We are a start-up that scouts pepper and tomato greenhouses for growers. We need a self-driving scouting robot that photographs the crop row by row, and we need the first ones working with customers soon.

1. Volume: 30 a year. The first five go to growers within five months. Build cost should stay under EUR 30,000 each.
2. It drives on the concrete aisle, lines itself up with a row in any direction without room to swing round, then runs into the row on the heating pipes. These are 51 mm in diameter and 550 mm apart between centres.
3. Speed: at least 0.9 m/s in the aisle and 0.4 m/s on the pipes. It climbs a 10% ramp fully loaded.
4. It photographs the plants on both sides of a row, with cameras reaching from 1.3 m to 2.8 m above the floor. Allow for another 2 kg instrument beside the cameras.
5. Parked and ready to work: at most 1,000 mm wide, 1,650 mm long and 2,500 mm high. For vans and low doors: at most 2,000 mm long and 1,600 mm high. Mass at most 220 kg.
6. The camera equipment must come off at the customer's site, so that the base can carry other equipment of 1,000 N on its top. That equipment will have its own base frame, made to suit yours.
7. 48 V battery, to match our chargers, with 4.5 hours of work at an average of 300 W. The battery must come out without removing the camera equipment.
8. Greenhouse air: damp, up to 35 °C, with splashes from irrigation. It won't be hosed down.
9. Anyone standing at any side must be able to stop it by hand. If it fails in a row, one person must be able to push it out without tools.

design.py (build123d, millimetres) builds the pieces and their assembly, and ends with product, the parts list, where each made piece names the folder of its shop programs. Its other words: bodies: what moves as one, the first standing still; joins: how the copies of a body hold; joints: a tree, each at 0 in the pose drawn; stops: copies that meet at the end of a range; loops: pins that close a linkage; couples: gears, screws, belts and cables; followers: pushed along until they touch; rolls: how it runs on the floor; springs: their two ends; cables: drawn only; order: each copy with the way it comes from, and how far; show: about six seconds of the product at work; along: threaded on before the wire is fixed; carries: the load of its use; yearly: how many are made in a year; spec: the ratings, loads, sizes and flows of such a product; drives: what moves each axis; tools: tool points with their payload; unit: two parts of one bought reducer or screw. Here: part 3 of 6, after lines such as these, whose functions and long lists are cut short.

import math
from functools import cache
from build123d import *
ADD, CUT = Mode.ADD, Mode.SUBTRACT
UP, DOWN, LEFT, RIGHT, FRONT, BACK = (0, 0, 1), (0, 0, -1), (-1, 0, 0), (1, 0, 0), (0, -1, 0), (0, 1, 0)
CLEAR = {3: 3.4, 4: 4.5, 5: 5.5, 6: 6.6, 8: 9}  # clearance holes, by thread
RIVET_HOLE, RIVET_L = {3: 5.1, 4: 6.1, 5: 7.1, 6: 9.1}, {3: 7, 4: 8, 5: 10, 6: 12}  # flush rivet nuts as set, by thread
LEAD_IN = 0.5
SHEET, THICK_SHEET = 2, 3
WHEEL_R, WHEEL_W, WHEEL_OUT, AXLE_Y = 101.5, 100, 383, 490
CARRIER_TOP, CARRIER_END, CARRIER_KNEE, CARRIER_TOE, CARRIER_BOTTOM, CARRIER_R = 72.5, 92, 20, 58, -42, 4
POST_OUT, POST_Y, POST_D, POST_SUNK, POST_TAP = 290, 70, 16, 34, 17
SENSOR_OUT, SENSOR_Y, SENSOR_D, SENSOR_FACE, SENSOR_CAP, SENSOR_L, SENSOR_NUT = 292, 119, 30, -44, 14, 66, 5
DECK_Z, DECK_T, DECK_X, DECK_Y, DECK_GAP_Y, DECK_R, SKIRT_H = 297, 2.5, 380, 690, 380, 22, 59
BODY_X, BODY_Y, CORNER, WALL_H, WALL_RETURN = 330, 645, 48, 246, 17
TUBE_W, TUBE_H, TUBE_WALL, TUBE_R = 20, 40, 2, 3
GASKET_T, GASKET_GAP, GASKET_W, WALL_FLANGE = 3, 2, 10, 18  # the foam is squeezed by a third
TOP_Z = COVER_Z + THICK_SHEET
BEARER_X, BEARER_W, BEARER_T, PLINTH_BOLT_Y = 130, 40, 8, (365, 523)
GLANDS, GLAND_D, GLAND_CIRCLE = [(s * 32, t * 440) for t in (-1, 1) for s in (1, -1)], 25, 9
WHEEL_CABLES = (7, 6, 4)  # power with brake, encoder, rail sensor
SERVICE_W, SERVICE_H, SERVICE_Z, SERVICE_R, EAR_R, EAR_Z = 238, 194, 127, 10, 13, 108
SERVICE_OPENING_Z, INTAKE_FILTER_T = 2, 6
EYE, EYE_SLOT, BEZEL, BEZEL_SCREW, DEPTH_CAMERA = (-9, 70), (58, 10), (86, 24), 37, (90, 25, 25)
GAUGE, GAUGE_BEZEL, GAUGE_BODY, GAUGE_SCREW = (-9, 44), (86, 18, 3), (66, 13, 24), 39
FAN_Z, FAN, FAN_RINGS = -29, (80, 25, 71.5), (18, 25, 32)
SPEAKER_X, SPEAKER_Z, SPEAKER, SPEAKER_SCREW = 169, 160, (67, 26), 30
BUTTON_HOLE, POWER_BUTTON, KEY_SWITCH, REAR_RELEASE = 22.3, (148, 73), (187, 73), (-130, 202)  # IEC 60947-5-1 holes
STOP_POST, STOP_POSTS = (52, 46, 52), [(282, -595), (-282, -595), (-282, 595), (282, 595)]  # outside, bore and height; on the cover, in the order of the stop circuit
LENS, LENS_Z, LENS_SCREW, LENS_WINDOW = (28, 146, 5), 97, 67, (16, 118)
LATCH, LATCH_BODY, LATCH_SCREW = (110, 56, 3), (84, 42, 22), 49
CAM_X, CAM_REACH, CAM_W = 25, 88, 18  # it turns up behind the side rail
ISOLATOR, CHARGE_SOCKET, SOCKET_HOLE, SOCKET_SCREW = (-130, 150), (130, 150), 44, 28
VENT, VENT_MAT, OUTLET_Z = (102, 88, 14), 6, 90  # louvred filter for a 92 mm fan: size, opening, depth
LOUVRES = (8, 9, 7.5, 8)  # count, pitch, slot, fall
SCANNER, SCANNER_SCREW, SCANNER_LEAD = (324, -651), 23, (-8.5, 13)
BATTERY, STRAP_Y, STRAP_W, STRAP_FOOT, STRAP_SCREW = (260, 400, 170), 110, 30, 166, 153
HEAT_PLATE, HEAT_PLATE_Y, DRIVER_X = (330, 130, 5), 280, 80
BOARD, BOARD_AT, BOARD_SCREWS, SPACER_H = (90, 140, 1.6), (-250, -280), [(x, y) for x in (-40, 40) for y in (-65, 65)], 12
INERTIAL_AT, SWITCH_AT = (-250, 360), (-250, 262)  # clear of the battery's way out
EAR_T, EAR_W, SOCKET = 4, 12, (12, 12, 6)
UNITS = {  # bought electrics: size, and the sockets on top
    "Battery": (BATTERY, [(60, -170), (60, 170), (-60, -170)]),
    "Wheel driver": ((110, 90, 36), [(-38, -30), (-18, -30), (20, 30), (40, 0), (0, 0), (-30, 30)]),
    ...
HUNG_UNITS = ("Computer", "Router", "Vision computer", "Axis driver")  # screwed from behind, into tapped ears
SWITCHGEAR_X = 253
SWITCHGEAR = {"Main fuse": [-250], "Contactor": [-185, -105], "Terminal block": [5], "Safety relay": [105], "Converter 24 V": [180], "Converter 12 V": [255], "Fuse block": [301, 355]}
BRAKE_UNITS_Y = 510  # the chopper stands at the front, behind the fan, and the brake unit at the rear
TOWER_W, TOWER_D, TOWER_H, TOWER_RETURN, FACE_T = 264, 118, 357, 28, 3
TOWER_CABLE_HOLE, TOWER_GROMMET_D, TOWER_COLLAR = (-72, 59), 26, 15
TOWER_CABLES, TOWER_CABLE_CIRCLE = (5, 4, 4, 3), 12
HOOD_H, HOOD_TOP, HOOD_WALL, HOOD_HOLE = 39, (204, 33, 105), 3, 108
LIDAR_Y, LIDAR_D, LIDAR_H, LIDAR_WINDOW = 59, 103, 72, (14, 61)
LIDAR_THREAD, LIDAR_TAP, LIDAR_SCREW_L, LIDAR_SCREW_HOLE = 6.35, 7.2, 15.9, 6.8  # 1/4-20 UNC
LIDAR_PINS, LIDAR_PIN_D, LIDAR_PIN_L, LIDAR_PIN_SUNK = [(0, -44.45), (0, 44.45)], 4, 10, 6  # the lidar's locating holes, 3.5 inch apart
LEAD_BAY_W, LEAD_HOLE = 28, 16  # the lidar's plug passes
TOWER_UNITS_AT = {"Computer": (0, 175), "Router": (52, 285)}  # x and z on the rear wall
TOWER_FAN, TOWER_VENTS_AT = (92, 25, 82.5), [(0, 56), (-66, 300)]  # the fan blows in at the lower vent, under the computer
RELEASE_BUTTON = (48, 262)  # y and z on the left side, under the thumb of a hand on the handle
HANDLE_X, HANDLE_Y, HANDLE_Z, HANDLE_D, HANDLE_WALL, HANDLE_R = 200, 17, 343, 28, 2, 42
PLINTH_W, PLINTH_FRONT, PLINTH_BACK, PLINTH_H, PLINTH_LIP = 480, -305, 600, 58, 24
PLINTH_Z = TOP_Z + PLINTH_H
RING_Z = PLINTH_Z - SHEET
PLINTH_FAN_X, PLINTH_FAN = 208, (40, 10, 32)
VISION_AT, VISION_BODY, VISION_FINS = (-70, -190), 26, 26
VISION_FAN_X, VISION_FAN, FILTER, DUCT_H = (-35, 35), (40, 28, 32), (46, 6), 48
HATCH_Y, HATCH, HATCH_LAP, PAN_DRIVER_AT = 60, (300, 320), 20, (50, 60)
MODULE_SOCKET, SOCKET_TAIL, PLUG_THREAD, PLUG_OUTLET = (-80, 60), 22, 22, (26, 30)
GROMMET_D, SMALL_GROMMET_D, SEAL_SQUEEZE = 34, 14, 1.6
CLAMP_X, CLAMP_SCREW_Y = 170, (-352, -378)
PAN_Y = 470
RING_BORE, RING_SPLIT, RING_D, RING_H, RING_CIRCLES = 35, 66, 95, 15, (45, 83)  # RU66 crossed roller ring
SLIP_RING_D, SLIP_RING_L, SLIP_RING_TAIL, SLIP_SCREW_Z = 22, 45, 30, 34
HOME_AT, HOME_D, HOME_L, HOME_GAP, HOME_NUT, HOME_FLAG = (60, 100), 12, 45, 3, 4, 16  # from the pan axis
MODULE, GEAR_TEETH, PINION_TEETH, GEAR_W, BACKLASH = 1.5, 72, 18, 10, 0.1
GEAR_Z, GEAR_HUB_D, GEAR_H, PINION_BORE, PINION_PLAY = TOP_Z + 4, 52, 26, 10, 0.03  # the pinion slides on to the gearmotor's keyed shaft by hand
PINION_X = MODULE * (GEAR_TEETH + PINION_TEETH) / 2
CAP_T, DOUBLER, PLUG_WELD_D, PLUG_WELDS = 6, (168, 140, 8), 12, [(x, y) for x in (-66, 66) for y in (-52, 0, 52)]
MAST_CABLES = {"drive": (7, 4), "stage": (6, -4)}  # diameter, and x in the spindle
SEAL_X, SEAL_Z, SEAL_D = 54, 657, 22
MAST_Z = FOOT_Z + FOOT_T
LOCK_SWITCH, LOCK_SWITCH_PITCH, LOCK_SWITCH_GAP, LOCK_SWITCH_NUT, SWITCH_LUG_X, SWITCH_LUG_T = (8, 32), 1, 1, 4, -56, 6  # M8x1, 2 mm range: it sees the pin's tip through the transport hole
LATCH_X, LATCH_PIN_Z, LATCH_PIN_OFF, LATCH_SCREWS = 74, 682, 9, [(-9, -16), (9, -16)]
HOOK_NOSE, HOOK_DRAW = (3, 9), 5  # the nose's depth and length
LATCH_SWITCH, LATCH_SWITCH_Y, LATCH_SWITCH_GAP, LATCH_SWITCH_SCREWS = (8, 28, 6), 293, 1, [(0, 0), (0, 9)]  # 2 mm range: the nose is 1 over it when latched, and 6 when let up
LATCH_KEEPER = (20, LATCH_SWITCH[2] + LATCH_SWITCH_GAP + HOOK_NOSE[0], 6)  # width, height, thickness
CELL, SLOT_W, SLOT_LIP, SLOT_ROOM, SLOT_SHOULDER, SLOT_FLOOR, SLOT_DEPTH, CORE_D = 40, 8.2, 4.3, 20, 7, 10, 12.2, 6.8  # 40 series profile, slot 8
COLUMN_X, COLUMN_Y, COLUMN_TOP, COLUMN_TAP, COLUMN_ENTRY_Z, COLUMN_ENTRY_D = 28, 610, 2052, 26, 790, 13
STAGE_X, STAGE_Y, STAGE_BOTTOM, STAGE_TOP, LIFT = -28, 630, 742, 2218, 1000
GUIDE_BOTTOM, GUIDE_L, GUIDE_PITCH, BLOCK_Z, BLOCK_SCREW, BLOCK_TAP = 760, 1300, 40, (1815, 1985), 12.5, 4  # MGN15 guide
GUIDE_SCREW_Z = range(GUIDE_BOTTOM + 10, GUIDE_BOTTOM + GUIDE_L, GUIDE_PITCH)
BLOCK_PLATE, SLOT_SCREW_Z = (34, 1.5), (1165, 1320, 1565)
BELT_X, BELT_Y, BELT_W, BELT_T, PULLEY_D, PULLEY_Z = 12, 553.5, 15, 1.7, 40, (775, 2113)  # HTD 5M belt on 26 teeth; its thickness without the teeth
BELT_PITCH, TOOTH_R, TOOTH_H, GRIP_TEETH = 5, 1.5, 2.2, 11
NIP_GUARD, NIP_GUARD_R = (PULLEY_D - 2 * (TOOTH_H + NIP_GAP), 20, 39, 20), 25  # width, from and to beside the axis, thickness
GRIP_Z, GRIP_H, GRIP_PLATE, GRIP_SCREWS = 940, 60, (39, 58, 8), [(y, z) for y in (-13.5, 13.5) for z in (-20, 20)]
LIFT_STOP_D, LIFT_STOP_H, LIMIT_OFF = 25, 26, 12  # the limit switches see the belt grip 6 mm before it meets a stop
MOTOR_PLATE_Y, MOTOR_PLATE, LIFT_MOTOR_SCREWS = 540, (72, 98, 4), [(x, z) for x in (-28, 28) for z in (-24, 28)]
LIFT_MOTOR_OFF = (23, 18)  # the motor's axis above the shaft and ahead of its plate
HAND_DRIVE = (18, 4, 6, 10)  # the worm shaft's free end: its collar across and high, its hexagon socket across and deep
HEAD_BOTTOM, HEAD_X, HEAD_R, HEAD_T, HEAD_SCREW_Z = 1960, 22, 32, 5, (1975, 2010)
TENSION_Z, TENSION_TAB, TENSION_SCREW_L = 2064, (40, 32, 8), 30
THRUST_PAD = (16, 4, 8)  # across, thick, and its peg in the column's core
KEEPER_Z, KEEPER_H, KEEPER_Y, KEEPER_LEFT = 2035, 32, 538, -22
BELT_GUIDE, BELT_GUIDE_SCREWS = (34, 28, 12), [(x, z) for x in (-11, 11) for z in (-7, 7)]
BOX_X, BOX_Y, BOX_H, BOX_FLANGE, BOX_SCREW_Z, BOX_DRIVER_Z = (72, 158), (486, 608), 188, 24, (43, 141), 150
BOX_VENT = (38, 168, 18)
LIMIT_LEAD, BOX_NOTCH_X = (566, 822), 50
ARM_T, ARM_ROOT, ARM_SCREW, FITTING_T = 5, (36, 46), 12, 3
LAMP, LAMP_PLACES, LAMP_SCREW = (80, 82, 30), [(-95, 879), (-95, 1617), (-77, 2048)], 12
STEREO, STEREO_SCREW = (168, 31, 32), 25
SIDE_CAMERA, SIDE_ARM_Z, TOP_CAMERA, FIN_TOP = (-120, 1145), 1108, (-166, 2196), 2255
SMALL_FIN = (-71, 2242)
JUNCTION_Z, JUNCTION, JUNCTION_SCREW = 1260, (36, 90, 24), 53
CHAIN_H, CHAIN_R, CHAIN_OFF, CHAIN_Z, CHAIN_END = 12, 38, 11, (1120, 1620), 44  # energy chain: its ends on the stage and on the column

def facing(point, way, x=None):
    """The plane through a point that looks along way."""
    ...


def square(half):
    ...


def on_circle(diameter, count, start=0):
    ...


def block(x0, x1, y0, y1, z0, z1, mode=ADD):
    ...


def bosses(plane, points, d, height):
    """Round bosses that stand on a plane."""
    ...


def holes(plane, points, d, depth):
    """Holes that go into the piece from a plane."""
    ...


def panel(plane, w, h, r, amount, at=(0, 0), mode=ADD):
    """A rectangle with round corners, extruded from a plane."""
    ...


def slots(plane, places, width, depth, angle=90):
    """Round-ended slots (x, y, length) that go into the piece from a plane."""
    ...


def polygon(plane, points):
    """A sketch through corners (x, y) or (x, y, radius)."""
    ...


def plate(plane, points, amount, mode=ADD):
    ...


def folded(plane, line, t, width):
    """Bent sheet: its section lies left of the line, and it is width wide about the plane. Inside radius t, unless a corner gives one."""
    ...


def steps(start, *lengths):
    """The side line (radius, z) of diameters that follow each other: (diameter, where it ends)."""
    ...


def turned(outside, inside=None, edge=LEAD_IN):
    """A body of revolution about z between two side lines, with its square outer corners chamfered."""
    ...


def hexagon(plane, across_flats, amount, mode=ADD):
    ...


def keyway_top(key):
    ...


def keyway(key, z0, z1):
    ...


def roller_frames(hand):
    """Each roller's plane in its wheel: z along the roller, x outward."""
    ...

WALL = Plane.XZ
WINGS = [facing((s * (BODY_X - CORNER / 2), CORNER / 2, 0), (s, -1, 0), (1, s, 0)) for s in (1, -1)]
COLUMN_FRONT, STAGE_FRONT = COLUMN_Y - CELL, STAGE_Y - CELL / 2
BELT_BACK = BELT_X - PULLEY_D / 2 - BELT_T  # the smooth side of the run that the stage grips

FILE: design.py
def make_nip_guard():
    """From a pulley's axis. It fills the room between the belt's runs, so that no finger is drawn onto the pulley."""
    w, low, high, t = NIP_GUARD
    with BuildPart() as piece:
        panel(Plane.XY, w, high - low, 1, t, (0, (low + high) / 2))
        holes(Plane.XY.offset(t), [(0, 0)], 2 * NIP_GUARD_R, t)
    return piece.part


def profile_outline(cells):
    """The corners of a T-slot profile of so many cells along y, with one slot in each cell's free side."""
    slot = [(SLOT_W / 2, 0), (SLOT_W / 2, SLOT_LIP), (SLOT_ROOM / 2, SLOT_LIP), (SLOT_ROOM / 2, SLOT_SHOULDER), (SLOT_FLOOR / 2, SLOT_DEPTH)]
    slot = [(-u, depth) for u, depth in slot] + slot[::-1]
    x, y = CELL / 2, cells * CELL / 2
    half = [(x - depth, middle + u) for middle in profile_cores(cells) for u, depth in slot] + [(x, y, 3)] + [(-u, y - depth) for u, depth in slot] + [(-x, y, 3)]
    return half + [(-p[0], -p[1], *p[2:]) for p in half]


def profile_cores(cells):
    return [(k - (cells - 1) / 2) * CELL for k in range(cells)]


COLUMN_VOID = [(16, -7, 1), (16, 7, 1), (12, 7), (5, 14, 1), (-5, 14, 1), (-12, 7), (-16, 7, 1), (-16, -7, 1), (-12, -7), (-5, -14, 1), (5, -14, 1), (12, -7)]  # takes the stage cable


def make_column():
    length = COLUMN_TOP - MAST_Z
    side, cores = Plane.YZ.offset(CELL / 2), [(0, y) for y in profile_cores(2)]
    with BuildPart() as piece:
        plate(Plane.XY, profile_outline(2), length)
        plate(Plane.XY, COLUMN_VOID, length, CUT)
        holes(Plane.XY.offset(length), cores, CORE_D, length)
        holes(Plane.XY.offset(COLUMN_TAP), cores, 8, COLUMN_TAP)
        holes(side, [(STAGE_Y - COLUMN_Y + y, z + v - MAST_Z) for z in BLOCK_Z for y, v in square(BLOCK_SCREW)], CLEAR[3], CELL)
        holes(side, [(0, COLUMN_ENTRY_Z - MAST_Z)], COLUMN_ENTRY_D, 5)
    return piece.part


def make_stage():
    length = STAGE_TOP - STAGE_BOTTOM
    with BuildPart() as piece:
        plate(Plane.XY, profile_outline(1), length)
        holes(Plane.XY.offset(length), [(0, 0)], CORE_D, length)
    return piece.part


def make_head_plate():
    """From the idler's axis. The tension screw jacks it up the column, which tightens the belt."""
    x, low = HEAD_X - BELT_X, HEAD_BOTTOM - PULLEY_Z[1]
    with BuildPart() as piece:
        plate(Plane.XY, [(-4, low, 3), (36, low, 3), (36, -60), (x + HEAD_R, -54, 4), (x + HEAD_R, HEAD_R, HEAD_R), (x - HEAD_R, HEAD_R, HEAD_R - 4), (x - HEAD_R, -30, 10), (-4, -60, 10)], HEAD_T)
        top = Plane.XY.offset(HEAD_T)
        holes(top, [(0, 0)], IDLER_BORE, HEAD_T)
        holes(top, [(COLUMN_X - BELT_X, z - PULLEY_Z[1]) for z in HEAD_SCREW_Z], CLEAR[5], HEAD_T)
        slots(top, [(26, -26, 48)], 16, HEAD_T)
    return piece.part


def make_tension_tab():
    """From its screw, which stands on the thrust pad and carries the belt's pull."""
    w, depth, t = TENSION_TAB
    with BuildPart() as piece:
        plate(Plane.XY, [(-w / 2, -CELL / 2), (w / 2, -CELL / 2), (w / 2, depth - CELL / 2, 6), (-w / 2, depth - CELL / 2, 6)], t)
        holes(Plane.XY.offset(t), [(0, 0)], 8, t)
    return piece.part


def make_thrust_pad():
    """From the column's end. It bridges the core's bore under the tension screw."""
    d, t, peg = THRUST_PAD
    with BuildPart() as piece:
        turned(steps(-peg, (CORE_D - 0.2, 0), (d, t)))
    return piece.part


def make_block_plate():
    """Under the heads of a guide block's screws, so that they stop short of their holes' ends."""
    size, t = BLOCK_PLATE
    with BuildPart() as piece:
        panel(Plane.XY, size, size, 3, t)
        holes(Plane.XY.offset(t), square(BLOCK_SCREW), CLEAR[3], t)
    return piece.part


def make_belt_guide():
    """Behind the keeper, between the belt's runs."""
    w, h, t = BELT_GUIDE
    with BuildPart() as piece:
        panel(Plane.XY, w, h, 5, -t)
        holes(Plane.XY, BELT_GUIDE_SCREWS, 3, t)
    return piece.part


def make_belt_keeper():
    """From the column's right front edge."""
    y = KEEPER_Y - COLUMN_FRONT
    with BuildPart() as piece:
        folded(Plane.XY, [(KEEPER_LEFT - COLUMN_X - CELL / 2, y), (THICK_SHEET, y), (THICK_SHEET, CELL - 6)], THICK_SHEET, KEEPER_H)
        holes(Plane.YZ.offset(THICK_SHEET), [(CELL / 2, 0)], CLEAR[5], THICK_SHEET)
        holes(Plane.XZ.offset(-y), [(BELT_X - COLUMN_X - CELL / 2 + u, v) for u, v in BELT_GUIDE_SCREWS], CLEAR[3], THICK_SHEET)
    return piece.part


def make_belt_grip():
    """From the middle of the stage's front."""
    x, y = BELT_BACK - STAGE_X, BELT_Y - STAGE_FRONT
    with BuildPart() as piece:
        folded(Plane.XY, [(x, y - 20), (x, 0), (-CELL / 2 + 2, 0)], FITTING_T, GRIP_H)
        holes(Plane.XZ.offset(FITTING_T), [(0, -ARM_SCREW), (0, ARM_SCREW)], CLEAR[5], FITTING_T)
        holes(Plane.YZ.offset(x), [(y + u, v) for u, v in GRIP_SCREWS], CLEAR[4], FITTING_T)
    return piece.part


GRIP_GROOVES = [BELT_PITCH * (k - GRIP_TEETH // 2) for k in range(GRIP_TEETH)]


def make_grip_plate():
    """From the two lands that seat on the belt grip. The belt lies in the channel between them, with its teeth in the HTD 5M grooves."""
    (w, h, t), centre = GRIP_PLATE, BELT_T + TOOTH_H - TOOTH_R
    with BuildPart() as piece:
        panel(Plane.XY, w, h, 3, t)
        block(-BELT_W / 2 - 0.5, BELT_W / 2 + 0.5, -h, h, 0, BELT_T, CUT)
        with BuildSketch(Plane.XY) as outline:
            with Locations(*[(0, y) for y in GRIP_GROOVES]):
                SlotCenterToCenter(BELT_W + 1, 2 * TOOTH_R)
        grooves = extrude(outline.sketch, centre + TOOTH_R, mode=Mode.PRIVATE)
        add(grooves.fillet(TOOTH_R - 0.01, grooves.edges().group_by(Axis.Z)[-1]), mode=CUT)
        holes(Plane.XY.offset(t), GRIP_SCREWS, 4, t)
    return piece.part


def make_box_back():
    """From the middle of its foot."""
    y, x = (BOX_Y[1] - BOX_Y[0]) / 2 - SHEET, BOX_FLANGE
    middle, height = sum(BOX_Y) / 2, BOX_H - 2 * SHEET - 1
    inner = Plane.YZ.offset(SHEET)
    with BuildPart() as piece:
        folded(Plane.XY.offset(height / 2), [(x, y), (0, y), (0, -y), (x, -y)], SHEET, height)
        holes(Plane.XZ.offset(y), [(x - 9, z) for z in BOX_SCREW_Z], RIVET_HOLE[4], 2 * y)
        holes(inner, [(MOTOR_PLATE_Y - MOTOR_PLATE[2] - LIFT_MOTOR_OFF[1] - middle, PULLEY_Z[0] + LIFT_MOTOR_OFF[0] - MAST_Z)], 40, SHEET)
        holes(inner, [(LIMIT_LEAD[0] - middle, LIMIT_LEAD[1] - MAST_Z)], SMALL_GROMMET_D, SHEET)
        holes(inner, [(u, BOX_DRIVER_Z + v) for u, v in ears("Axis driver")], CLEAR[4], SHEET)
    return piece.part


def make_box_cover():
    """From the middle of the box back's foot."""
    x, y, bend = BOX_X[1] - BOX_X[0], (BOX_Y[1] - BOX_Y[0]) / 2, 2 * SHEET
    with BuildPart() as piece:
        folded(Plane.XY.offset((BOX_H - bend) / 2), [(0, -y), (x, -y), (x, y), (0, y)], SHEET, BOX_H - bend)
        folded(Plane.XZ, [(x, 0), (x, BOX_H), (0, BOX_H)], SHEET, 2 * (y - bend))
        holes(Plane.XZ.offset(y), [(BOX_FLANGE - 9, z) for z in BOX_SCREW_Z], CLEAR[4], 2 * y)
        slots(Plane.XZ.offset(y), [BOX_VENT], 3, SHEET, 0)
        panel(Plane.XZ.offset(-y), 40, 100, 12, SHEET, (BOX_NOTCH_X, 0), CUT)  # cable way
    return piece.part


def arm_root(top):
    """The part of an arm that two T-nuts hold to the stage."""
    panel(Plane.XY, *ARM_ROOT, 3, ARM_T)
    holes(top, [(0, -ARM_SCREW), (0, ARM_SCREW)], CLEAR[5], ARM_T)


def make_lamp_arm():
    top, reach = Plane.XY.offset(ARM_T), min(x for x, _ in LAMP_PLACES) - STAGE_X - 12
    with BuildPart() as piece:
        panel(Plane.XY, -reach, 40, 3, ARM_T, (reach / 2, 0))
        arm_root(top)
        holes(top, [(x - STAGE_X, z) for x in {x for x, _ in LAMP_PLACES} for z in (-LAMP_SCREW, LAMP_SCREW)], CLEAR[4], ARM_T)
    return piece.part


def make_side_camera_arm():
    top, x, z = Plane.XY.offset(ARM_T), SIDE_CAMERA[0] - STAGE_X, SIDE_CAMERA[1] - SIDE_ARM_Z
    with BuildPart() as piece:
        plate(Plane.XY, [(0, -14), (0, 14), (x + 13, 14, 3), (x + 13, z + 36, 3), (x - 13, z + 36, 3), (x - 13, -14, 3)], ARM_T)
        arm_root(top)
        holes(top, [(x, z - STEREO_SCREW), (x, z + STEREO_SCREW)], CLEAR[4], ARM_T)
    return piece.part


def make_top_camera_arm():
    top, x, fin = Plane.XY.offset(ARM_T), TOP_CAMERA[0] - STAGE_X, FIN_TOP - TOP_CAMERA[1]
    edge, small_x, small_fin = -ARM_ROOT[0] / 2, SMALL_FIN[0] - STAGE_X, SMALL_FIN[1] - TOP_CAMERA[1]
    with BuildPart() as piece:
        plate(Plane.XY, [(0, -10), (0, 12), (edge + 12, 22), (edge + 5, fin, 2), (edge, fin, 2), (edge, 12), (x - 36, 12, 3), (x - 36, -10, 3)], ARM_T)
        plate(Plane.XY, [(small_x - 3, 0), (small_x + 7, 0), (small_x + 3, small_fin, 2), (small_x - 3, small_fin, 2)], ARM_T)
        arm_root(top)
        holes(top, [(x - STEREO_SCREW, 0), (x + STEREO_SCREW, 0)], CLEAR[4], ARM_T)
    return piece.part


def make_column_cap():
    """It grips the stage's cable, and lets the thrust pad through."""
    front, rear = profile_cores(2)
    with BuildPart() as piece:
        panel(Plane.XY, CELL, 2 * CELL, 3, 3)
        bosses(Plane.XY.offset(-10), [(0, rear)], CORE_D + 0.04, 10)
        holes(Plane.XY.offset(3), [(0, 0)], MAST_CABLES["stage"][0] + 0.1, 3)
        holes(Plane.XY.offset(3), [(0, front)], THRUST_PAD[0] + 0.5, 3)
    return piece.part


def make_column_grommet():
    with BuildPart() as piece:
        turned(steps(-3.5, (COLUMN_ENTRY_D + 0.3, 0), (COLUMN_ENTRY_D + 4, 2)), steps(-3.5, (MAST_CABLES["stage"][0] + 1, 2)))
    return piece.part


def make_chain_bracket():
    """The energy chain hangs from its lower face, and the cable is clamped in it."""
    with BuildPart() as piece:
        panel(Plane.XY, *ARM_ROOT, 3, FITTING_T)
        block(-ARM_ROOT[0] / 2, ARM_ROOT[0] / 2, -CHAIN_END, -20, 0, 2 * CHAIN_OFF - 2)
        holes(Plane.XY.offset(FITTING_T), [(0, -ARM_SCREW), (0, ARM_SCREW)], CLEAR[5], FITTING_T)
    return piece.part


def make_stage_cap():
    with BuildPart() as piece:
        panel(Plane.XY, CELL, CELL, 3, 3)
        bosses(Plane.XY.offset(-10), [(0, 0)], CORE_D + 0.04, 10)
    return piece.part


def make_lift_belt():
    """Only the belt's back is drawn, and the pulleys are left smooth"""
    span = PULLEY_Z[1] - PULLEY_Z[0]
    with BuildPart() as piece:
        with BuildSketch(Plane.XY.offset(-BELT_W / 2)):
            with Locations((0, span / 2)):
                SlotCenterToCenter(span, PULLEY_D + 2 * BELT_T, rotation=90)
                SlotCenterToCenter(span, PULLEY_D, rotation=90, mode=CUT)
        extrude(amount=BELT_W)
    return piece.part


@cache
def make_pulley(bore, keyed=False):
    half = BELT_W / 2 + 0.5
    with BuildPart() as piece:
        turned(steps(-half - 1.5, (PULLEY_D + 6, -half), (PULLEY_D, half), (PULLEY_D + 6, half + 1.5)), steps(-half - 1.5, (bore, half + 1.5)), 0)
        if keyed:
            keyway(LIFT_KEY, -half - 1.5, half + 1.5)
    return piece.part


def make_idler_sleeve():
    """The inner rings of the idler's bearings, from the head plate."""
    with BuildPart() as piece:
        turned(steps(0, (20, 1.9), (15.9, IDLER_L - 1.9), (20, IDLER_L)), steps(0, (IDLER_BORE, IDLER_L)), 0)
    return piece.part


IDLER_L, IDLER_BORE = 2 * (COLUMN_FRONT - HEAD_T - BELT_Y), 8.2
LIFT_KEY = (12, 4, 4, 2.5, 16, 0)


def make_lift_motor():
    """From the face that lies on its plate, on the output's axis; the gearbox lies toward +z.
    With the power off, a hexagon key or a cordless driver in the worm's free end winds the stage down. That end is drawn as part of the case"""
    (above, ahead), (collar, rise, key, depth) = LIFT_MOTOR_OFF, HAND_DRIVE
    worm = facing((-34, above, ahead), LEFT)
    with BuildPart() as piece:
        panel(Plane.XY, 68, 76, 6, 44, (0, 7))
        bosses(Plane.XY.offset(-3), [(0, 0)], 22, 3)
        bosses(facing((34, above, ahead), RIGHT), [(0, 0)], 36, 100)
        bosses(worm, [(0, 0)], collar, rise)
        hexagon(worm.offset(rise), key, -depth, CUT)
        holes(Plane.XY.offset(30), [(0, 0)], LIFT_KEY[0] + 0.06, 33)
        holes(Plane.XY.offset(12), LIFT_MOTOR_SCREWS, 4, 12)
    return piece.part


def make_lift_motor_shaft():
    """From the middle of the pulley."""
    face = BELT_Y - MOTOR_PLATE_Y + MOTOR_PLATE[2]
    with BuildPart() as piece:
        turned(steps(-9.5, (LIFT_KEY[0], face + 29.9)))
        block(0, keyway_top(LIFT_KEY) - 0.3, -LIFT_KEY[1] / 2, LIFT_KEY[1] / 2, -LIFT_KEY[4] / 2, LIFT_KEY[4] / 2)
    return piece.part


def make_guide_rail():
    """On the stage's side, x across it, y up from its lower end."""
    points = [(0, z - GUIDE_BOTTOM) for z in GUIDE_SCREW_Z]
    with BuildPart() as piece:
        block(-7.5, 7.5, 0, GUIDE_L, 0, 10)
        for x in (-1, 1):
            block(x * 7.5, x * 6.3, 0, GUIDE_L, 5.5, 8, CUT)
        holes(Plane.XY.offset(10), points, CLEAR[3], 10)
        holes(Plane.XY.offset(10), points, 6, 4.5)
    return piece.part


def make_guide_block():
    with BuildPart() as piece:
        block(-16, 16, -29.5, 29.5, 4, 16)
        block(-7.53, 7.53, -30, 30, 0, 10.03, CUT)
        for x in (-1, 1):
            block(x * 7.6, x * 6.35, -29.5, 29.5, 5.53, 7.97)
        holes(Plane.XY.offset(16), square(BLOCK_SCREW), 3, BLOCK_TAP)
    return piece.part


def make_latch_base():
    """On the turntable's front, from the place of its pin."""
    with BuildPart() as piece:
        panel(Plane.XY, 32, 34, 3, 2, (0, -7))
        for x in (-1, 1):
            block(x * 6.1, x * 8.5, -6, 6, 2, LATCH_PIN_OFF + 5)
        bosses(Plane.YZ.offset(-8.5), [(0, LATCH_PIN_OFF)], 4, 17)
        holes(Plane.XY.offset(2), LATCH_SCREWS, CLEAR[4], 2)
    return piece.part


def make_latch_lever():
    """The link that swings on the base. Its wing turns a self-locking cam, which draws the hook down; the cam is left out"""
    with BuildPart() as piece:
        plate(Plane.YZ.offset(-6), [(-5, 4, 4), (27, 4), (27, 14), (-5, 14, 4)], 12)
        block(-4.55, 4.55, 7, 27, 5.45, 8.55, CUT)
        bosses(Plane.XY.offset(14), [(0, 16)], 11, 2)
        panel(Plane.XY.offset(16), 12, 22, 4, 2, (0, 9))
        holes(Plane.YZ.offset(6), [(0, LATCH_PIN_OFF)], 4.1, 12)
    return piece.part


def make_latch_hook():
    """It lies on its keeper with its nose behind it, so that it can't swing out until it is let up."""
    hook, nose, (depth, length) = MAST_Z + LATCH_KEEPER[1] - LATCH_PIN_Z, -LATCH_KEEPER[2] - 0.3, HOOK_NOSE
    with BuildPart() as piece:
        plate(Plane.YZ.offset(-4.5), [(7, 5.5), (hook, 5.5), (hook, nose), (hook - depth, nose), (hook - depth, nose - length), (hook + 4, nose - length, 3), (hook + 4, 8.5), (7, 8.5)], 9)
        bosses(Plane.YZ.offset(-16), [(hook + 4, 9)], 7, 32)
    return piece.part


def make_latch_switch():
    """Its face is the front end of its top: it looks up along the hook's stroke, at the nose behind the keeper."""
    with BuildPart() as piece:
        panel(Plane.XY, *LATCH_SWITCH[:2], 1, LATCH_SWITCH[2])
        holes(Plane.XY.offset(LATCH_SWITCH[2]), LATCH_SWITCH_SCREWS, CLEAR[3], LATCH_SWITCH[2])
    return piece.part


def make_clamp_lever():
    with BuildPart() as piece:
        turned(steps(-30, (8, 0), (16, 22), (12, 42)))
        block(-4, 4, -5, 50, 30, 38)
    return piece.part


def make_lamp():
    w, h, depth = LAMP
    with BuildPart() as piece:
        panel(Plane.XY, w, h, 8, depth)
        panel(Plane.XY.offset(depth), w - 6, h - 6, 6, -4, mode=CUT)
        for k in (-3, -2, 2, 3):
            block(-w / 2, w / 2, 11 * k - 2.5, 11 * k + 2.5, 0, 10, CUT)
        holes(Plane.XY.offset(10), [(0, -LAMP_SCREW), (0, LAMP_SCREW)], 4, 10)
    return piece.part


def make_lamp_lens():
    w, h, depth = LAMP
    with BuildPart() as piece:
        panel(Plane.XY.offset(depth - 4), w - 6, h - 6, 6, 3)
        with Locations(Plane.XY.offset(depth - 1)), GridLocations(14, 14, 5, 5):
            Cone(5.5, 3, 2, align=(Align.CENTER, Align.CENTER, Align.MIN))
    return piece.part


def make_stereo_camera():
    w, h, depth = STEREO
    with BuildPart() as piece:
        panel(Plane.XY, w, h, 12, depth)
        chamfer(piece.edges().group_by(Axis.Z)[-1], 2)
        holes(Plane.XY.offset(depth), [(-60, 0), (60, 0)], 17, 2)
        bosses(Plane.XY.offset(depth - 2), [(-60, 0), (60, 0)], 9, 1.5)
        holes(Plane.XY.offset(10), [(-STEREO_SCREW, 0), (STEREO_SCREW, 0)], 4, 10)
    return piece.part


def make_stage_junction():
    w, h, depth = JUNCTION
    with BuildPart() as piece:
        panel(Plane.XY, w, h, 4, depth)
        panel(Plane.XY, 20, 2 * JUNCTION_SCREW + 14, 4, FITTING_T)
        holes(Plane.XY.offset(FITTING_T), [(0, -JUNCTION_SCREW), (0, JUNCTION_SCREW)], CLEAR[5], FITTING_T)
        block(-8, 8, -34, -10, depth, depth + 14)
    return piece.part


def make_limit_switch():
    with BuildPart() as piece:
        panel(Plane.XY, 20, 34, 2, 16)
        holes(Plane.XY.offset(16), [(0, 0)], CLEAR[5], 16)
        holes(Plane.XY.offset(16), [(0, 0)], 10.5, 16 - FITTING_T)
    return piece.part


def make_lift_stop():
    with BuildPart() as piece:
        turned(steps(0, (LIFT_STOP_D, LIFT_STOP_H)))
        holes(Plane.XY.offset(LIFT_STOP_H), [(0, 0)], CLEAR[5], LIFT_STOP_H)
    return piece.part


# ---------------------------------------------------------------- bought parts

SCREW_HEADS = {"ISO4762": {3: 5.5, 4: 7, 5: 8.5, 6: 10, 8: 13}, "ISO7380": {3: 5.7, 4: 7.6, 5: 9.5, 6: 10.5, 8: 14}}
HEX_KEYS = {"ISO4762": {3: 2.5, 4: 3, 5: 4, 6: 5, 8: 6}, "ISO7380": {3: 2, 4: 2.5, 5: 3, 6: 4, 8: 5}, "ISO4026": {5: 2.5, 6: 3, 8: 4}}


def screw_size(name):
    standard, size = name.split()
    return standard, *map(float, size.lstrip("M").split("x"))

@cache
def make_screw(name):
    standard, d, length = screw_size(name)
    height = {"ISO4762": d, "ISO7380": 0.55 * d, "ISO4026": 0, "TAPPING": 0.7 * d}[standard]
    r = SCREW_HEADS.get(standard, {}).get(d, 1.95 * d) / 2
    head = {"ISO4762": [(r, 0), (r, 0.9 * height), (0.9 * r, height)], "ISO4026": []}.get(standard, [(r, 0), (r, 0.2 * height), (0.8 * r, 0.7 * height), (0.42 * r, height)])
    with BuildPart() as piece:
        turned(steps(-length, (d, 0)) + head, edge=0)
        if standard in HEX_KEYS:
            hexagon(Plane.XY.offset(height), HEX_KEYS[standard][d], -0.4 * d, CUT)
    return piece.part


@cache
def make_ring(bore, outside, height):
    with BuildPart() as piece:
        turned(steps(0, (outside, height)), steps(0, (bore, height)), 0)
    return piece.part


@cache
def make_nut(thread, across_flats, height):
    with BuildPart() as piece:
        hexagon(Plane.XY, across_flats, height)
        holes(Plane.XY.offset(height), [(0, 0)], thread, height)
    return piece.part


def make_idler_nut():
    with BuildPart() as piece:
        hexagon(Plane.XY, 13, 6.8)
        turned([(6.1, 6.8), (5.2, 9.2)], edge=0)
        holes(Plane.XY.offset(9.2), [(0, 0)], 8, 9.2)
    return piece.part


def make_lidar_screw():
    with BuildPart() as piece:
        turned(steps(-LIDAR_SCREW_L, (LIDAR_THREAD, 0), (9.5, LIDAR_THREAD)))
        hexagon(Plane.XY.offset(LIDAR_THREAD), 4.8, -3, CUT)
    return piece.part


@cache
def make_pin(d, length, edge=LEAD_IN):
    with BuildPart() as piece:
        turned(steps(0, (d, length)), edge=edge)
    return piece.part


def make_key(key):
    d, w, h, depth, length, z = key
    with BuildPart() as piece:
        with BuildSketch(Plane.YZ.offset(d / 2 - depth)):
            with Locations((0, z)):
                SlotOverall(length, w, rotation=90)
        extrude(amount=h)
    return piece.part


def make_inner_ring(bearing):
    return make_ring(bearing[0], bearing[3], bearing[2])


def make_outer_ring(bearing):
    return make_ring(bearing[3] + 0.1, bearing[1], bearing[2])


def make_pan_ring(outer):
    bore, outside, circle = (RING_SPLIT + 0.1, RING_D, RING_CIRCLES[1]) if outer else (RING_BORE, RING_SPLIT, RING_CIRCLES[0])
    top = Plane.XY.offset(RING_H)
    with BuildPart() as piece:
        turned(steps(0, (outside, RING_H)), steps(0, (bore, RING_H)))
        holes(top, on_circle(circle, 8), CLEAR[4] if outer else 4, RING_H)
        if outer:
            holes(top, on_circle(circle, 8), 8, 4.5)
    return piece.part


@cache
def make_t_nut(thread):
    """From the profile's face, along the slot (y)."""
    with BuildPart() as piece:
        block(-7, 7, -10, 10, -SLOT_LIP - 4, -SLOT_LIP)
        block(-3.9, 3.9, -10, 10, -SLOT_LIP, -1.3)
        holes(Plane.XY, [(0, 0)], thread, SLOT_DEPTH)
    return piece.part


def ears(name):
    """Where the screws of a bought unit stand."""
    (w, d, _), _ = UNITS[name]
    rows = (-d / 2 + 15, d / 2 - 15) if d > 80 else (0,)
    return [(s * (w + EAR_W) / 2, y) for s in (1, -1) for y in rows]


@cache
def make_unit(name):
    """A bought electrical unit, on its ears."""
    (w, d, h), sockets = UNITS[name]
    with BuildPart() as piece:
        panel(Plane.XY, w, d, 3, h)
        if sockets:
            with Locations(*[(x, y, h + SOCKET[2] / 2) for x, y in sockets]):
                Box(*SOCKET)
        if name == "Battery":
            with Locations((0, -STRAP_Y / 2, h), (0, STRAP_Y / 2, h)):
                Box(120, 30, 36, mode=CUT)
        else:
            panel(Plane.XY, w + 2 * EAR_W, d, 3, EAR_T)
            holes(Plane.XY.offset(EAR_T), ears(name), 4 if name in HUNG_UNITS else CLEAR[4], EAR_T)
        if name == "Computer":
            with Locations((0, 0, h)), GridLocations(10, 0, 9, 1):
                Box(5, d / 2, 28, mode=CUT)
    return piece.part


def make_vision_computer():
    """Its fins hang down into the plinth, and its sockets look rearward."""
    (w, d, _), _ = UNITS["Vision computer"]
    with BuildPart() as piece:
        add(make_unit("Vision computer"))
        panel(Plane.XY, w, d, 3, VISION_BODY)
        with Locations((0, 0, VISION_BODY + VISION_FINS / 2)), GridLocations(7, 0, 25, 1):
            Box(1.5, d, VISION_FINS)
    return piece.part


def make_fan_filter():
    (size, t), pitch = FILTER, VISION_FAN[2]
    with BuildPart() as piece:
        panel(Plane.XY, size, size, 4, t)
        slots(Plane.XY.offset(t), [(0, y, 36 - abs(y)) for y in range(-15, 16, 5)], 3.5, t, 0)
        holes(Plane.XY.offset(t), square(pitch / 2), CLEAR[3], t)
    return piece.part


def make_vent():
    """Its louvres fall outward, over a filter mat that fills the recess behind them and is left out"""
    (size, opening, depth), (count, pitch, slot, fall) = VENT, LOUVRES
    with BuildPart() as piece:
        panel(Plane.XY, size, size, 6, EAR_T)
        bosses(Plane.XY, [(0, 0)], opening + 6, depth)
        holes(Plane.XY.offset(VENT_MAT), [(0, 0)], opening, VENT_MAT)
        for y in (pitch * (k - (count - 1) / 2) for k in range(count)):
            half = math.sqrt((opening / 2 - 1) ** 2 - (abs(y) + slot) ** 2)
            plate(Plane.YZ.offset(-half), [(y, VENT_MAT), (y + slot, VENT_MAT), (y + slot - fall, depth), (y - fall, depth)], 2 * half, CUT)
        holes(Plane.XY.offset(EAR_T), square(TOWER_FAN[2] / 2), CLEAR[4], EAR_T)
    return piece.part


def make_intake_filter():
    """Between the service plate and its fan. The mat that lies on its ribs is left out"""
    size, _, pitch = FAN
    top = Plane.XY.offset(INTAKE_FILTER_T)
    with BuildPart() as piece:
        panel(Plane.XY, size, size, 5, INTAKE_FILTER_T)
        holes(top, [(0, 0)], size - 4, INTAKE_FILTER_T)
        with Locations((0, 0, INTAKE_FILTER_T - 0.75)), PolarLocations(0, 2, angular_range=180):
            Box(size - 2, 2, 1.5)
        holes(top, square(pitch / 2), CLEAR[4], INTAKE_FILTER_T)
    return piece.part


def make_module_socket():
    """Its flange seals on the cover."""
    with BuildPart() as piece:
        turned(steps(-SOCKET_TAIL, (GLAND_D - 3, -12), (GLAND_D, 0), (34, 3), (PLUG_THREAD, 15)))
    return piece.part


def make_module_plug():
    reach, z = PLUG_OUTLET
    with BuildPart() as piece:
        turned(steps(4, (30, 18), (26, z + 13)), edge=1)
        bosses(Plane.YZ, [(0, z)], 22, reach)
        holes(facing((0, 0, 4), DOWN), [(0, 0)], PLUG_THREAD, 12)
    return piece.part


def make_slip_ring():
    """The part that stands still, from the spindle's end. It reaches through the cover, where the body's leads are plugged on."""
    with BuildPart() as piece:
        turned(steps(-SLIP_RING_TAIL, (SLIP_RING_D, -0.1), (12, SLIP_RING_L - 10)), edge=1)
    return piece.part


def make_slip_ring_rotor():
    with BuildPart() as piece:
        turned(steps(0, (SLIP_RING_D - 0.04, SLIP_RING_L)))
        holes(facing((0, 0, 0), DOWN), [(0, 0)], 12.06, SLIP_RING_L - 9.9)
    return piece.part


def make_v_ring():
    """Stretched over the pan bearing, with its lip on the plinth."""
    r = RING_D / 2 - 1
    with BuildPart() as piece:
        revolve(polygon(Plane.XZ, [(r, 3), (r + 8, 0), (r + 10, 0), (r + 4, 4), (r + 6, 5), (r + 4, 10.5), (r, 10.5)]), Axis.Z)
    return piece.part


def make_home_sensor():
    """From its face."""
    with BuildPart() as piece:
        turned(steps(-HOME_L, (HOME_D, -4), (HOME_D - 1.5, 0)))
    return piece.part


def make_lock_switch():
    """From its face."""
    d, length = LOCK_SWITCH
    with BuildPart() as piece:
        turned(steps(-length, (d, 0)))
    return piece.part


def make_board_spacer():
    with BuildPart() as piece:
        hexagon(Plane.XY, 5.5, SPACER_H)
        bosses(Plane.XY.offset(-5), [(0, 0)], 3, 5)
        holes(Plane.XY.offset(SPACER_H), [(0, 0)], 3, 8)
    return piece.part


def make_gland():
    with BuildPart() as piece:
        hexagon(Plane.XY, 29, 5)
        turned(steps(-11, (GLAND_D, 5), (28, 20)) + [(11, 25)])
        for d, (x, y) in zip(WHEEL_CABLES, on_circle(GLAND_CIRCLE, 3)):
            holes(Plane.XY.offset(25), [(-x, y)], d + 0.1, 36)
    return piece.part


def make_grommet(hole=GROMMET_D, wall=THICK_SHEET, bores=(), collar=2):
    """bores: diameter and place of what it grips; then it is also tight in its hole. Without them it only lines the hole."""
    with BuildPart() as piece:
        turned(steps(-wall - 2, (hole + 3, -wall), (hole + SEAL_SQUEEZE * bool(bores), 0), (hole + 3, collar)))
        for d, spot in bores or [(hole - 6, (0, 0))]:
            holes(Plane.XY.offset(collar), [spot], d, collar + wall + 2)
    return piece.part


def make_tower_grommet():
    """It seals round its four cables, on a collar that stands above the tower's floor."""
    return make_grommet(TOWER_GROMMET_D, THICK_SHEET, list(zip(TOWER_CABLES, on_circle(TOWER_CABLE_CIRCLE, len(TOWER_CABLES)))), TOWER_COLLAR)


def make_lidar_grommet():
    return make_grommet(LEAD_HOLE, HOOD_WALL, [(4, (0, 0))])


def make_slip_ring_seal():
    """It also keeps the slip ring's lower part from turning."""
    return make_grommet(GROMMET_D, THICK_SHEET, [(SLIP_RING_D - SEAL_SQUEEZE, (0, 0))])


def make_cable_seal():
    """It grips the mast's two cables where they leave the turntable."""
    return make_grommet(SEAL_D, CAP_T, [(d, (-x, 0)) for d, x in MAST_CABLES.values()])


def make_rivet_nut(thread):
    """Flush with the face that it is put in from, and without the bulge that it gets behind the sheet"""
    with BuildPart() as piece:
        turned(steps(-RIVET_L[thread], (RIVET_HOLE[thread], 0)), steps(-RIVET_L[thread], (thread, 0)), 0)
    return piece.part


@cache
def make_operator(kind):
    """The front of a 22 mm panel switch."""
    with BuildPart() as piece:
        turned(steps(-14, (22, 0), *{"stop": [(30, 13)], "power": [(27, 2), (18, 3.5)], "key": [(30, 8), (20, 12)]}[kind]))
        if kind == "key":
            panel(Plane.YZ.offset(-2), 22, 18, 5, 4, (0, 20))
    return piece.part


def make_stop_head():
    with BuildPart() as piece:
        turned([(13, 13), (14, 20), (20, 24), (20, 31), (17, 33.5), (8, 35)], edge=0)
    return piece.part


def make_contact_block():
    """Its collar is the switch's nut."""
    with BuildPart() as piece:
        turned(steps(0, (30, 14)))
        panel(Plane.XY.offset(14), 28, 34, 2, 24)
        holes(Plane.XY.offset(14), [(0, 0)], 22, 14)
    return piece.part


def make_light_module():
    with BuildPart() as piece:
        panel(Plane.XY, LENS[0] - 4, LENS[1], 2, 5)
        panel(Plane.XY, LENS[0] - 6, LENS_WINDOW[1], 2, 10)
        holes(Plane.XY.offset(5), [(0, -LENS_SCREW), (0, LENS_SCREW)], 3, 5)
    return piece.part


@cache
def make_fan(fan, screw):
    size, depth, pitch = fan
    with BuildPart() as piece:
        panel(Plane.XY, size, size, size / 16, depth)
        holes(Plane.XY.offset(depth), [(0, 0)], size - 4, depth)
        bosses(Plane.XY.offset(1), [(0, 0)], 0.4 * size, depth - 1)
        with Locations((0, 0, depth / 2)), PolarLocations(0.33 * size, 7):
            Box(0.3 * size, 0.75 * depth, 1, rotation=(35, 0, 0))
        with Locations((0, 0, depth - 1)):
            Box(size - 2, 3, 2)
        holes(Plane.XY.offset(depth), square(pitch / 2), screw, depth)
    return piece.part


def make_speaker():
    size, depth = SPEAKER
    with BuildPart() as piece:
        panel(Plane.XY, size, size, 4, 5)
        turned([(31, 5), (18, 16), (18, depth)], edge=0)
        with Locations((0, 0, 0)):
            Cone(30, 9, 11, align=(Align.CENTER, Align.CENTER, Align.MIN), mode=CUT)
        holes(Plane.XY.offset(5), square(SPEAKER_SCREW), 3, 5)
    return piece.part


def make_depth_camera():
    w, h, depth = DEPTH_CAMERA
    with BuildPart() as piece:
        panel(Plane.XY, w, h, 10, depth)
        holes(Plane.XY.offset(1), [(-22, 0), (0, 0), (22, 0)], 8, 1)
        holes(Plane.XY.offset(9), [(-BEZEL_SCREW, 0), (BEZEL_SCREW, 0)], 3, 9)
    return piece.part


def make_gauge():
    with BuildPart() as piece:
        panel(Plane.XY, *GAUGE_BEZEL[:2], 2, GAUGE_BEZEL[2])
        panel(Plane.XY, *GAUGE_BODY[:2], 1, -GAUGE_BODY[2])
        panel(Plane.XY.offset(GAUGE_BEZEL[2]), 62, 11, 1, -1, mode=CUT)
        holes(Plane.XY.offset(GAUGE_BEZEL[2]), [(-GAUGE_SCREW, 0), (GAUGE_SCREW, 0)], CLEAR[3], GAUGE_BEZEL[2])
    return piece.part


def make_side_latch():
    with BuildPart() as piece:
        panel(Plane.XY, *LATCH[:2], 5, LATCH[2])
        panel(Plane.XY, *LATCH_BODY[:2], 3, -LATCH_BODY[2])
        panel(Plane.XY.offset(LATCH[2]), LATCH_BODY[0] - 10, LATCH_BODY[1] - 8, 4, -13, mode=CUT)
        panel(Plane.XY.offset(-10), 50, 9, 3, 11, (10, 0))
        holes(Plane.XY.offset(LATCH[2]), [(-LATCH_SCREW, 0), (LATCH_SCREW, 0)], CLEAR[3], LATCH[2])
        holes(Plane.XY.offset(-11), [(CAM_X, 0)], 5, 11)
    return piece.part


def make_latch_cam():
    with BuildPart() as piece:
        panel(Plane.XY, CAM_REACH + CAM_W / 2, CAM_W, 6, 3, (CAM_REACH / 2 - CAM_W / 4, 0))
        holes(Plane.XY.offset(3), [(0, 0)], CLEAR[5], 3)
    return piece.part


@cache
def make_wall_socket(knob):
    """The isolator, with its knob, or the charging socket, with its cap."""
    with BuildPart() as piece:
        panel(Plane.XY, 70, 70, 6, 4)
        turned(steps(-42, (SOCKET_HOLE - 0.6, 0), (46, 14)))
        if knob:
            panel(Plane.XY.offset(14), 12, 46, 4, 16)
        holes(Plane.XY.offset(4), square(SOCKET_SCREW), CLEAR[4], 4)
    return piece.part


def make_scanner():
    with BuildPart() as piece:
        panel(Plane.XY, 56, 38, 8, 4)
        panel(Plane.XY, 38, 44, 8, 22)
        turned(steps(22, (36, 38)), edge=1.5)
        holes(Plane.XY.offset(4), [(-SCANNER_SCREW, 0), (SCANNER_SCREW, 0)], CLEAR[3], 4)
    return piece.part


def make_lidar():
    low, high = LIDAR_WINDOW
    with BuildPart() as piece:
        turned(steps(0, (LIDAR_D, low), (LIDAR_D - 10, high), (LIDAR_D, LIDAR_H - 4)) + [(LIDAR_D / 2 - 8, LIDAR_H)])
        holes(Plane.XY.offset(LIDAR_TAP), [(0, 0)], LIDAR_THREAD, LIDAR_TAP)
        holes(Plane.XY.offset(5.5), LIDAR_PINS, LIDAR_PIN_D + 0.05, 5.5)
    return piece.part


def make_toggle_clamp():
    """From the cover, under its spindle; it stands toward -y."""
    y0, y1 = (y - PLINTH_FRONT + PLINTH_LIP / 2 for y in CLAMP_SCREW_Y)
    with BuildPart() as piece:
        panel(Plane.XY, 38, y0 - y1 + 16, 3, 2.5, (0, (y0 + y1) / 2))
        plate(Plane.YZ.offset(-4), [(y1 - 6, 2), (y0 + 6, 2), (y0 + 6, 17), (7, 17), (7, 27), (y1 - 6, 27, 6)], 8)
        bosses(Plane.XY.offset(SHEET), [(0, 0)], 12, 8)
        bosses(Plane.XY.offset(SHEET), [(0, 0)], 6, 34)
        holes(Plane.XY.offset(2.5), [(x, y) for x in (-12, 12) for y in (y0, y1)], CLEAR[5], 2.5)
    return piece.part


def make_clamp_handle():
    y = CLAMP_SCREW_Y[1] - PLINTH_FRONT + PLINTH_LIP / 2 - 6
    with BuildPart() as piece:
        plate(Plane.YZ.offset(-8), [(y, 10), (y, 21), (y - 55, 25, 8), (y - 62, 44, 4), (y - 84, 44, 4), (y - 78, 10, 8)], 16)
    return piece.part


# ---------------------------------------------------------------- where every copy stands

SCREWS = {  # those in metal are set with medium thread locker
    "Post screw": "ISO7380 M8x12", "Cheek screw": "ISO4762 M6x20", "Gearbox screw": "ISO4762 M5x20",
    "Rail roller set screw": "ISO4026 M6x16", "Sensor bracket screw": "ISO7380 M5x10", "Hub screw": "ISO7380 M6x25", "Roller screw": "ISO7380 M6x16",
    "Wheel screw": "ISO4762 M8x20", "Strap screw": "ISO4762 M6x16", "Heat plate screw": "ISO4762 M5x16", "Driver screw": "ISO4762 M4x8",
    "Deck unit screw": "ISO4762 M4x12", "Board screw": "ISO4762 M3x6", "Scanner screw": "ISO4762 M3x10",
    "Rail screw": "ISO7380 M4x10", "Stiffener screw": "ISO7380 M4x10", "Vent screw": "ISO7380 M4x12", "Hatch screw": "ISO7380 M4x12", "Base screw": "ISO7380 M5x12",
    "Vision fan screw": "ISO7380 M3x16", "Slip ring set screw": "ISO4026 M5x6", "Shoe screw": "ISO4762 M6x12", "Latch switch screw": "ISO4762 M3x10",
    "Tension screw": f"ISO4026 M8x{TENSION_SCREW_L}", "Belt guide screw": "ISO7380 M3x12", "Slot screw": "ISO7380 M5x8", "Chain screw": "ISO7380 M5x12",
    "Wall screw": "ISO7380 M4x10", "Service screw": "ISO7380 M4x12", "Camera screw": "ISO7380 M3x10", "Gauge screw": "ISO7380 M3x10",
    "Fan screw": "ISO7380 M4x16", "Speaker screw": "ISO7380 M3x6", "Light screw": "ISO7380 M3x12", "Socket screw": "ISO7380 M4x12",
    "Side latch screw": "ISO7380 M3x10", "Cam screw": "ISO4762 M5x10", "Cover screw": "ISO7380 M5x12", "Tower foot screw": "ISO7380 M5x16",
    "Tower screw": "ISO7380 M5x12", "Tower unit screw": "ISO7380 M4x6", "Face screw": "ISO7380 M4x12", "Hood screw": "TAPPING 3.5x13",
    "Pedestal screw": "ISO4762 M4x10", "Handle screw": "ISO7380 M5x16", "Handle foot screw": "ISO7380 M5x16",
    "Plinth bolt": "ISO4762 M8x80", "Rib screw": "ISO7380 M4x10", "Plinth unit screw": "ISO7380 M4x6", "Plinth fan screw": "ISO7380 M3x16",
    "Outlet screw": "ISO7380 M4x10", "Rear handle screw": "ISO7380 M5x16",
    "Clamp screw": "ISO7380 M5x12", "Ring screw": "ISO4762 M4x20", "Pan motor screw": "ISO4762 M4x16", "Gear set screw": "ISO4026 M5x6",
    "Turntable screw": "ISO4762 M4x40", "Latch screw": "ISO7380 M4x8", "Column screw": "ISO4762 M8x25",
    "Brace screw": "ISO4762 M8x30", "Lift motor screw": "ISO4762 M4x12", "Idler screw": "ISO7380 M8x40", "Head screw": "ISO7380 M5x14",
    "Keeper screw": "ISO7380 M5x12", "Limit switch screw": "ISO4762 M5x12", "Lift stop screw": "ISO4762 M5x35", "Block screw": "ISO4762 M3x45", "Guide screw": "ISO4762 M3x14",
    "Arm screw": "ISO7380 M5x14", "Grip screw": "ISO4762 M4x10", "Lamp screw": "ISO7380 M4x12", "Box screw": "ISO7380 M4x10", "Lift driver screw": "ISO7380 M4x6",
}


def at(x, y, z, way=UP, along=None):
    """A place whose z looks along way. If that is level, its y is up."""
    return facing((x, y, z), way, along or (RIGHT if way in (UP, DOWN) else Vector(UP).cross(Vector(way)))).location


def pattern(frames, points, z=0, over=False):
    """Places at points of each frame; over: looking along its -z."""
    return [frame * Pos(x, y, z) * Rot(0, 180 * over, 0) for frame in frames for x, y in points]


def outside(planes, points, z=0):
    return pattern(planes, points, z)


def inside(planes, points, z=0):
    return pattern(planes, points, -SHEET - z, True)


MIDDLE = [(0, 0)]
CORNERS = {"front left": (1, -1), "front right": (-1, -1), "rear left": (1, 1), "rear right": (-1, 1)}
MODULES = [at(0, t * AXLE_Y, WHEEL_R, (s, 0, 0)) for s, t in CORNERS.values()]
HANDS = [-s * t for s, t in CORNERS.values()]  # the top rollers point at the robot's middle
WHEELS = pattern(MODULES, MIDDLE, WHEEL_OUT)
WHEEL_SIDES = [[wheel, wheel * Rot(180, 0, 0)] for wheel in WHEELS]
ROLLER_PLACES = [wheel * frame.location for wheel, hand in zip(WHEELS, HANDS) for frame in roller_frames(hand)]
ROLLER_ENDS = [place * turn for place in ROLLER_PLACES for turn in (Rot(), Rot(180, 0, 0))]
POST_LINES = [Pos(s * POST_OUT, t * AXLE_Y, 0) for s, t in CORNERS.values()]
POSTS = [(0, -POST_Y), (0, POST_Y)]
BRACKETS = [Pos(s * SENSOR_OUT, t * (AXLE_Y + CARRIER_END), WHEEL_R) * Rot(0, 0, 90 + 90 * t) for s, t in CORNERS.values()]
SENSOR = [(0, CARRIER_END - SENSOR_Y)]
ENDS, SIDES = [Rot(0, 0, a) * Pos(0, -BODY_Y, DECK_Z) for a in (0, 180)], [Rot(0, 0, a) * Pos(0, -BODY_X, DECK_Z) for a in (90, 270)]
FRONT_FACE, REAR_FACE = ([end * WALL.location] for end in ENDS)
SIDE_FACES, WING_FACES = [side * WALL.location for side in SIDES], [end * wing.location for end in ENDS for wing in WINGS]
SERVICE, TOWER = outside(FRONT_FACE, [(0, SERVICE_Z)], GASKET_GAP + SHEET), Pos(0, -BODY_Y, TOP_Z)
EYES = outside(SERVICE, [EYE]) + outside(REAR_FACE, [(EYE[0], SERVICE_Z + EYE[1])])
SWITCHES = [Pos(x, y, TOP_Z + STOP_POST[2]) for x, y in STOP_POSTS] + outside(FRONT_FACE, [POWER_BUTTON, KEY_SWITCH]) + [TOWER * at(-TOWER_W / 2, *RELEASE_BUTTON, LEFT)] + outside(REAR_FACE, [REAR_RELEASE])
LIGHTS, LATCHES = outside(WING_FACES, [(0, LENS_Z)]), outside(SIDE_FACES, [(0, SERVICE_Z)])
SPEAKERS = outside(FRONT_FACE, [(SPEAKER_X, SPEAKER_Z), (-SPEAKER_X, SPEAKER_Z)])
CAMS = [latch * Pos(CAM_X, 0, -LATCH_BODY[2]) * Rot(0, 0, 90) * Rot(180, 0, 0) for latch in LATCHES]
SCANNER_PLATES = [Rot(0, 0, a) * Pos(*SCANNER, DECK_Z) for a in (0, 180)]
SCANNERS = [frame * Pos(0, 0, SHEET) * Rot(0, 0, 45) for frame in SCANNER_PLATES]
DECK, COVER, TUBE_Z = [Pos(0, 0, DECK_Z)], [Pos(0, 0, TOP_Z)], DECK_Z - DECK_T - TUBE_H / 2
HEAT_PLATES = [Rot(0, 0, a) * Pos(0, -HEAT_PLATE_Y, DECK_Z) for a in (0, 180)]
DRIVERS = pattern(HEAT_PLATES, [(DRIVER_X, 0), (-DRIVER_X, 0)], HEAT_PLATE[2])
DECK_UNITS = {
    **{name: pattern(DECK, [(SWITCHGEAR_X, y) for y in ys]) for name, ys in SWITCHGEAR.items()},
    "Inertial unit": pattern(DECK, [INERTIAL_AT]), "Network switch": pattern(DECK, [SWITCH_AT]),
    "Brake unit": pattern(DECK, [(0, BRAKE_UNITS_Y)]), "Brake chopper": pattern(DECK, [(0, -BRAKE_UNITS_Y)]),
}
TOWER_TOP, TOWER_FRONT = TOWER * Pos(0, 0, TOWER_H), TOWER * WALL.location
TOWER_SIDES = [(s * TOWER_W / 2, (s, 0, 0)) for s in (1, -1)]
TOWER_UNITS = {name: [TOWER * at(x, TOWER_D - SHEET, z, FRONT)] for name, (x, z) in TOWER_UNITS_AT.items()}
VENTS = [TOWER * at(x, TOWER_D, z, BACK) for x, z in TOWER_VENTS_AT] + outside(REAR_FACE, [(0, OUTLET_Z)])
HANDLE_FEET = pattern([TOWER], [(HANDLE_X, HANDLE_Y), (-HANDLE_X, HANDLE_Y)])
PAN, PLINTH_BOLTS = Pos(0, PAN_Y, 0), [(s * BEARER_X, y) for s in (1, -1) for y in PLINTH_BOLT_Y]
PLINTH_HATCH = [Pos(0, HATCH_Y, PLINTH_Z + GASKET_GAP)]
PLINTH_UNITS = {"Vision computer": [at(*VISION_AT, RING_Z, DOWN)], "Axis driver": pattern(PLINTH_HATCH, [PAN_DRIVER_AT], over=True)}
PLINTH_FAN_FACE = [at(PLINTH_FAN_X, PLINTH_FRONT, PLINTH_Z - PLINTH_H / 2, FRONT)]
INTAKES = [at(VISION_AT[0] + x, PLINTH_FRONT, PLINTH_Z - PLINTH_H / 2, FRONT) for x in VISION_FAN_X]
HOME = pattern([PAN], [HOME_AT])
SPINDLE, PINION = PAN * Pos(0, 0, GEAR_Z) * Rot(0, 0, 180), PAN * Pos(PINION_X, 0, GEAR_Z) * Rot(0, 0, 180 / PINION_TEETH)
CLAMPS = pattern(COVER, [(s * CLAMP_X, PLINTH_FRONT - PLINTH_LIP / 2) for s in (1, -1)])
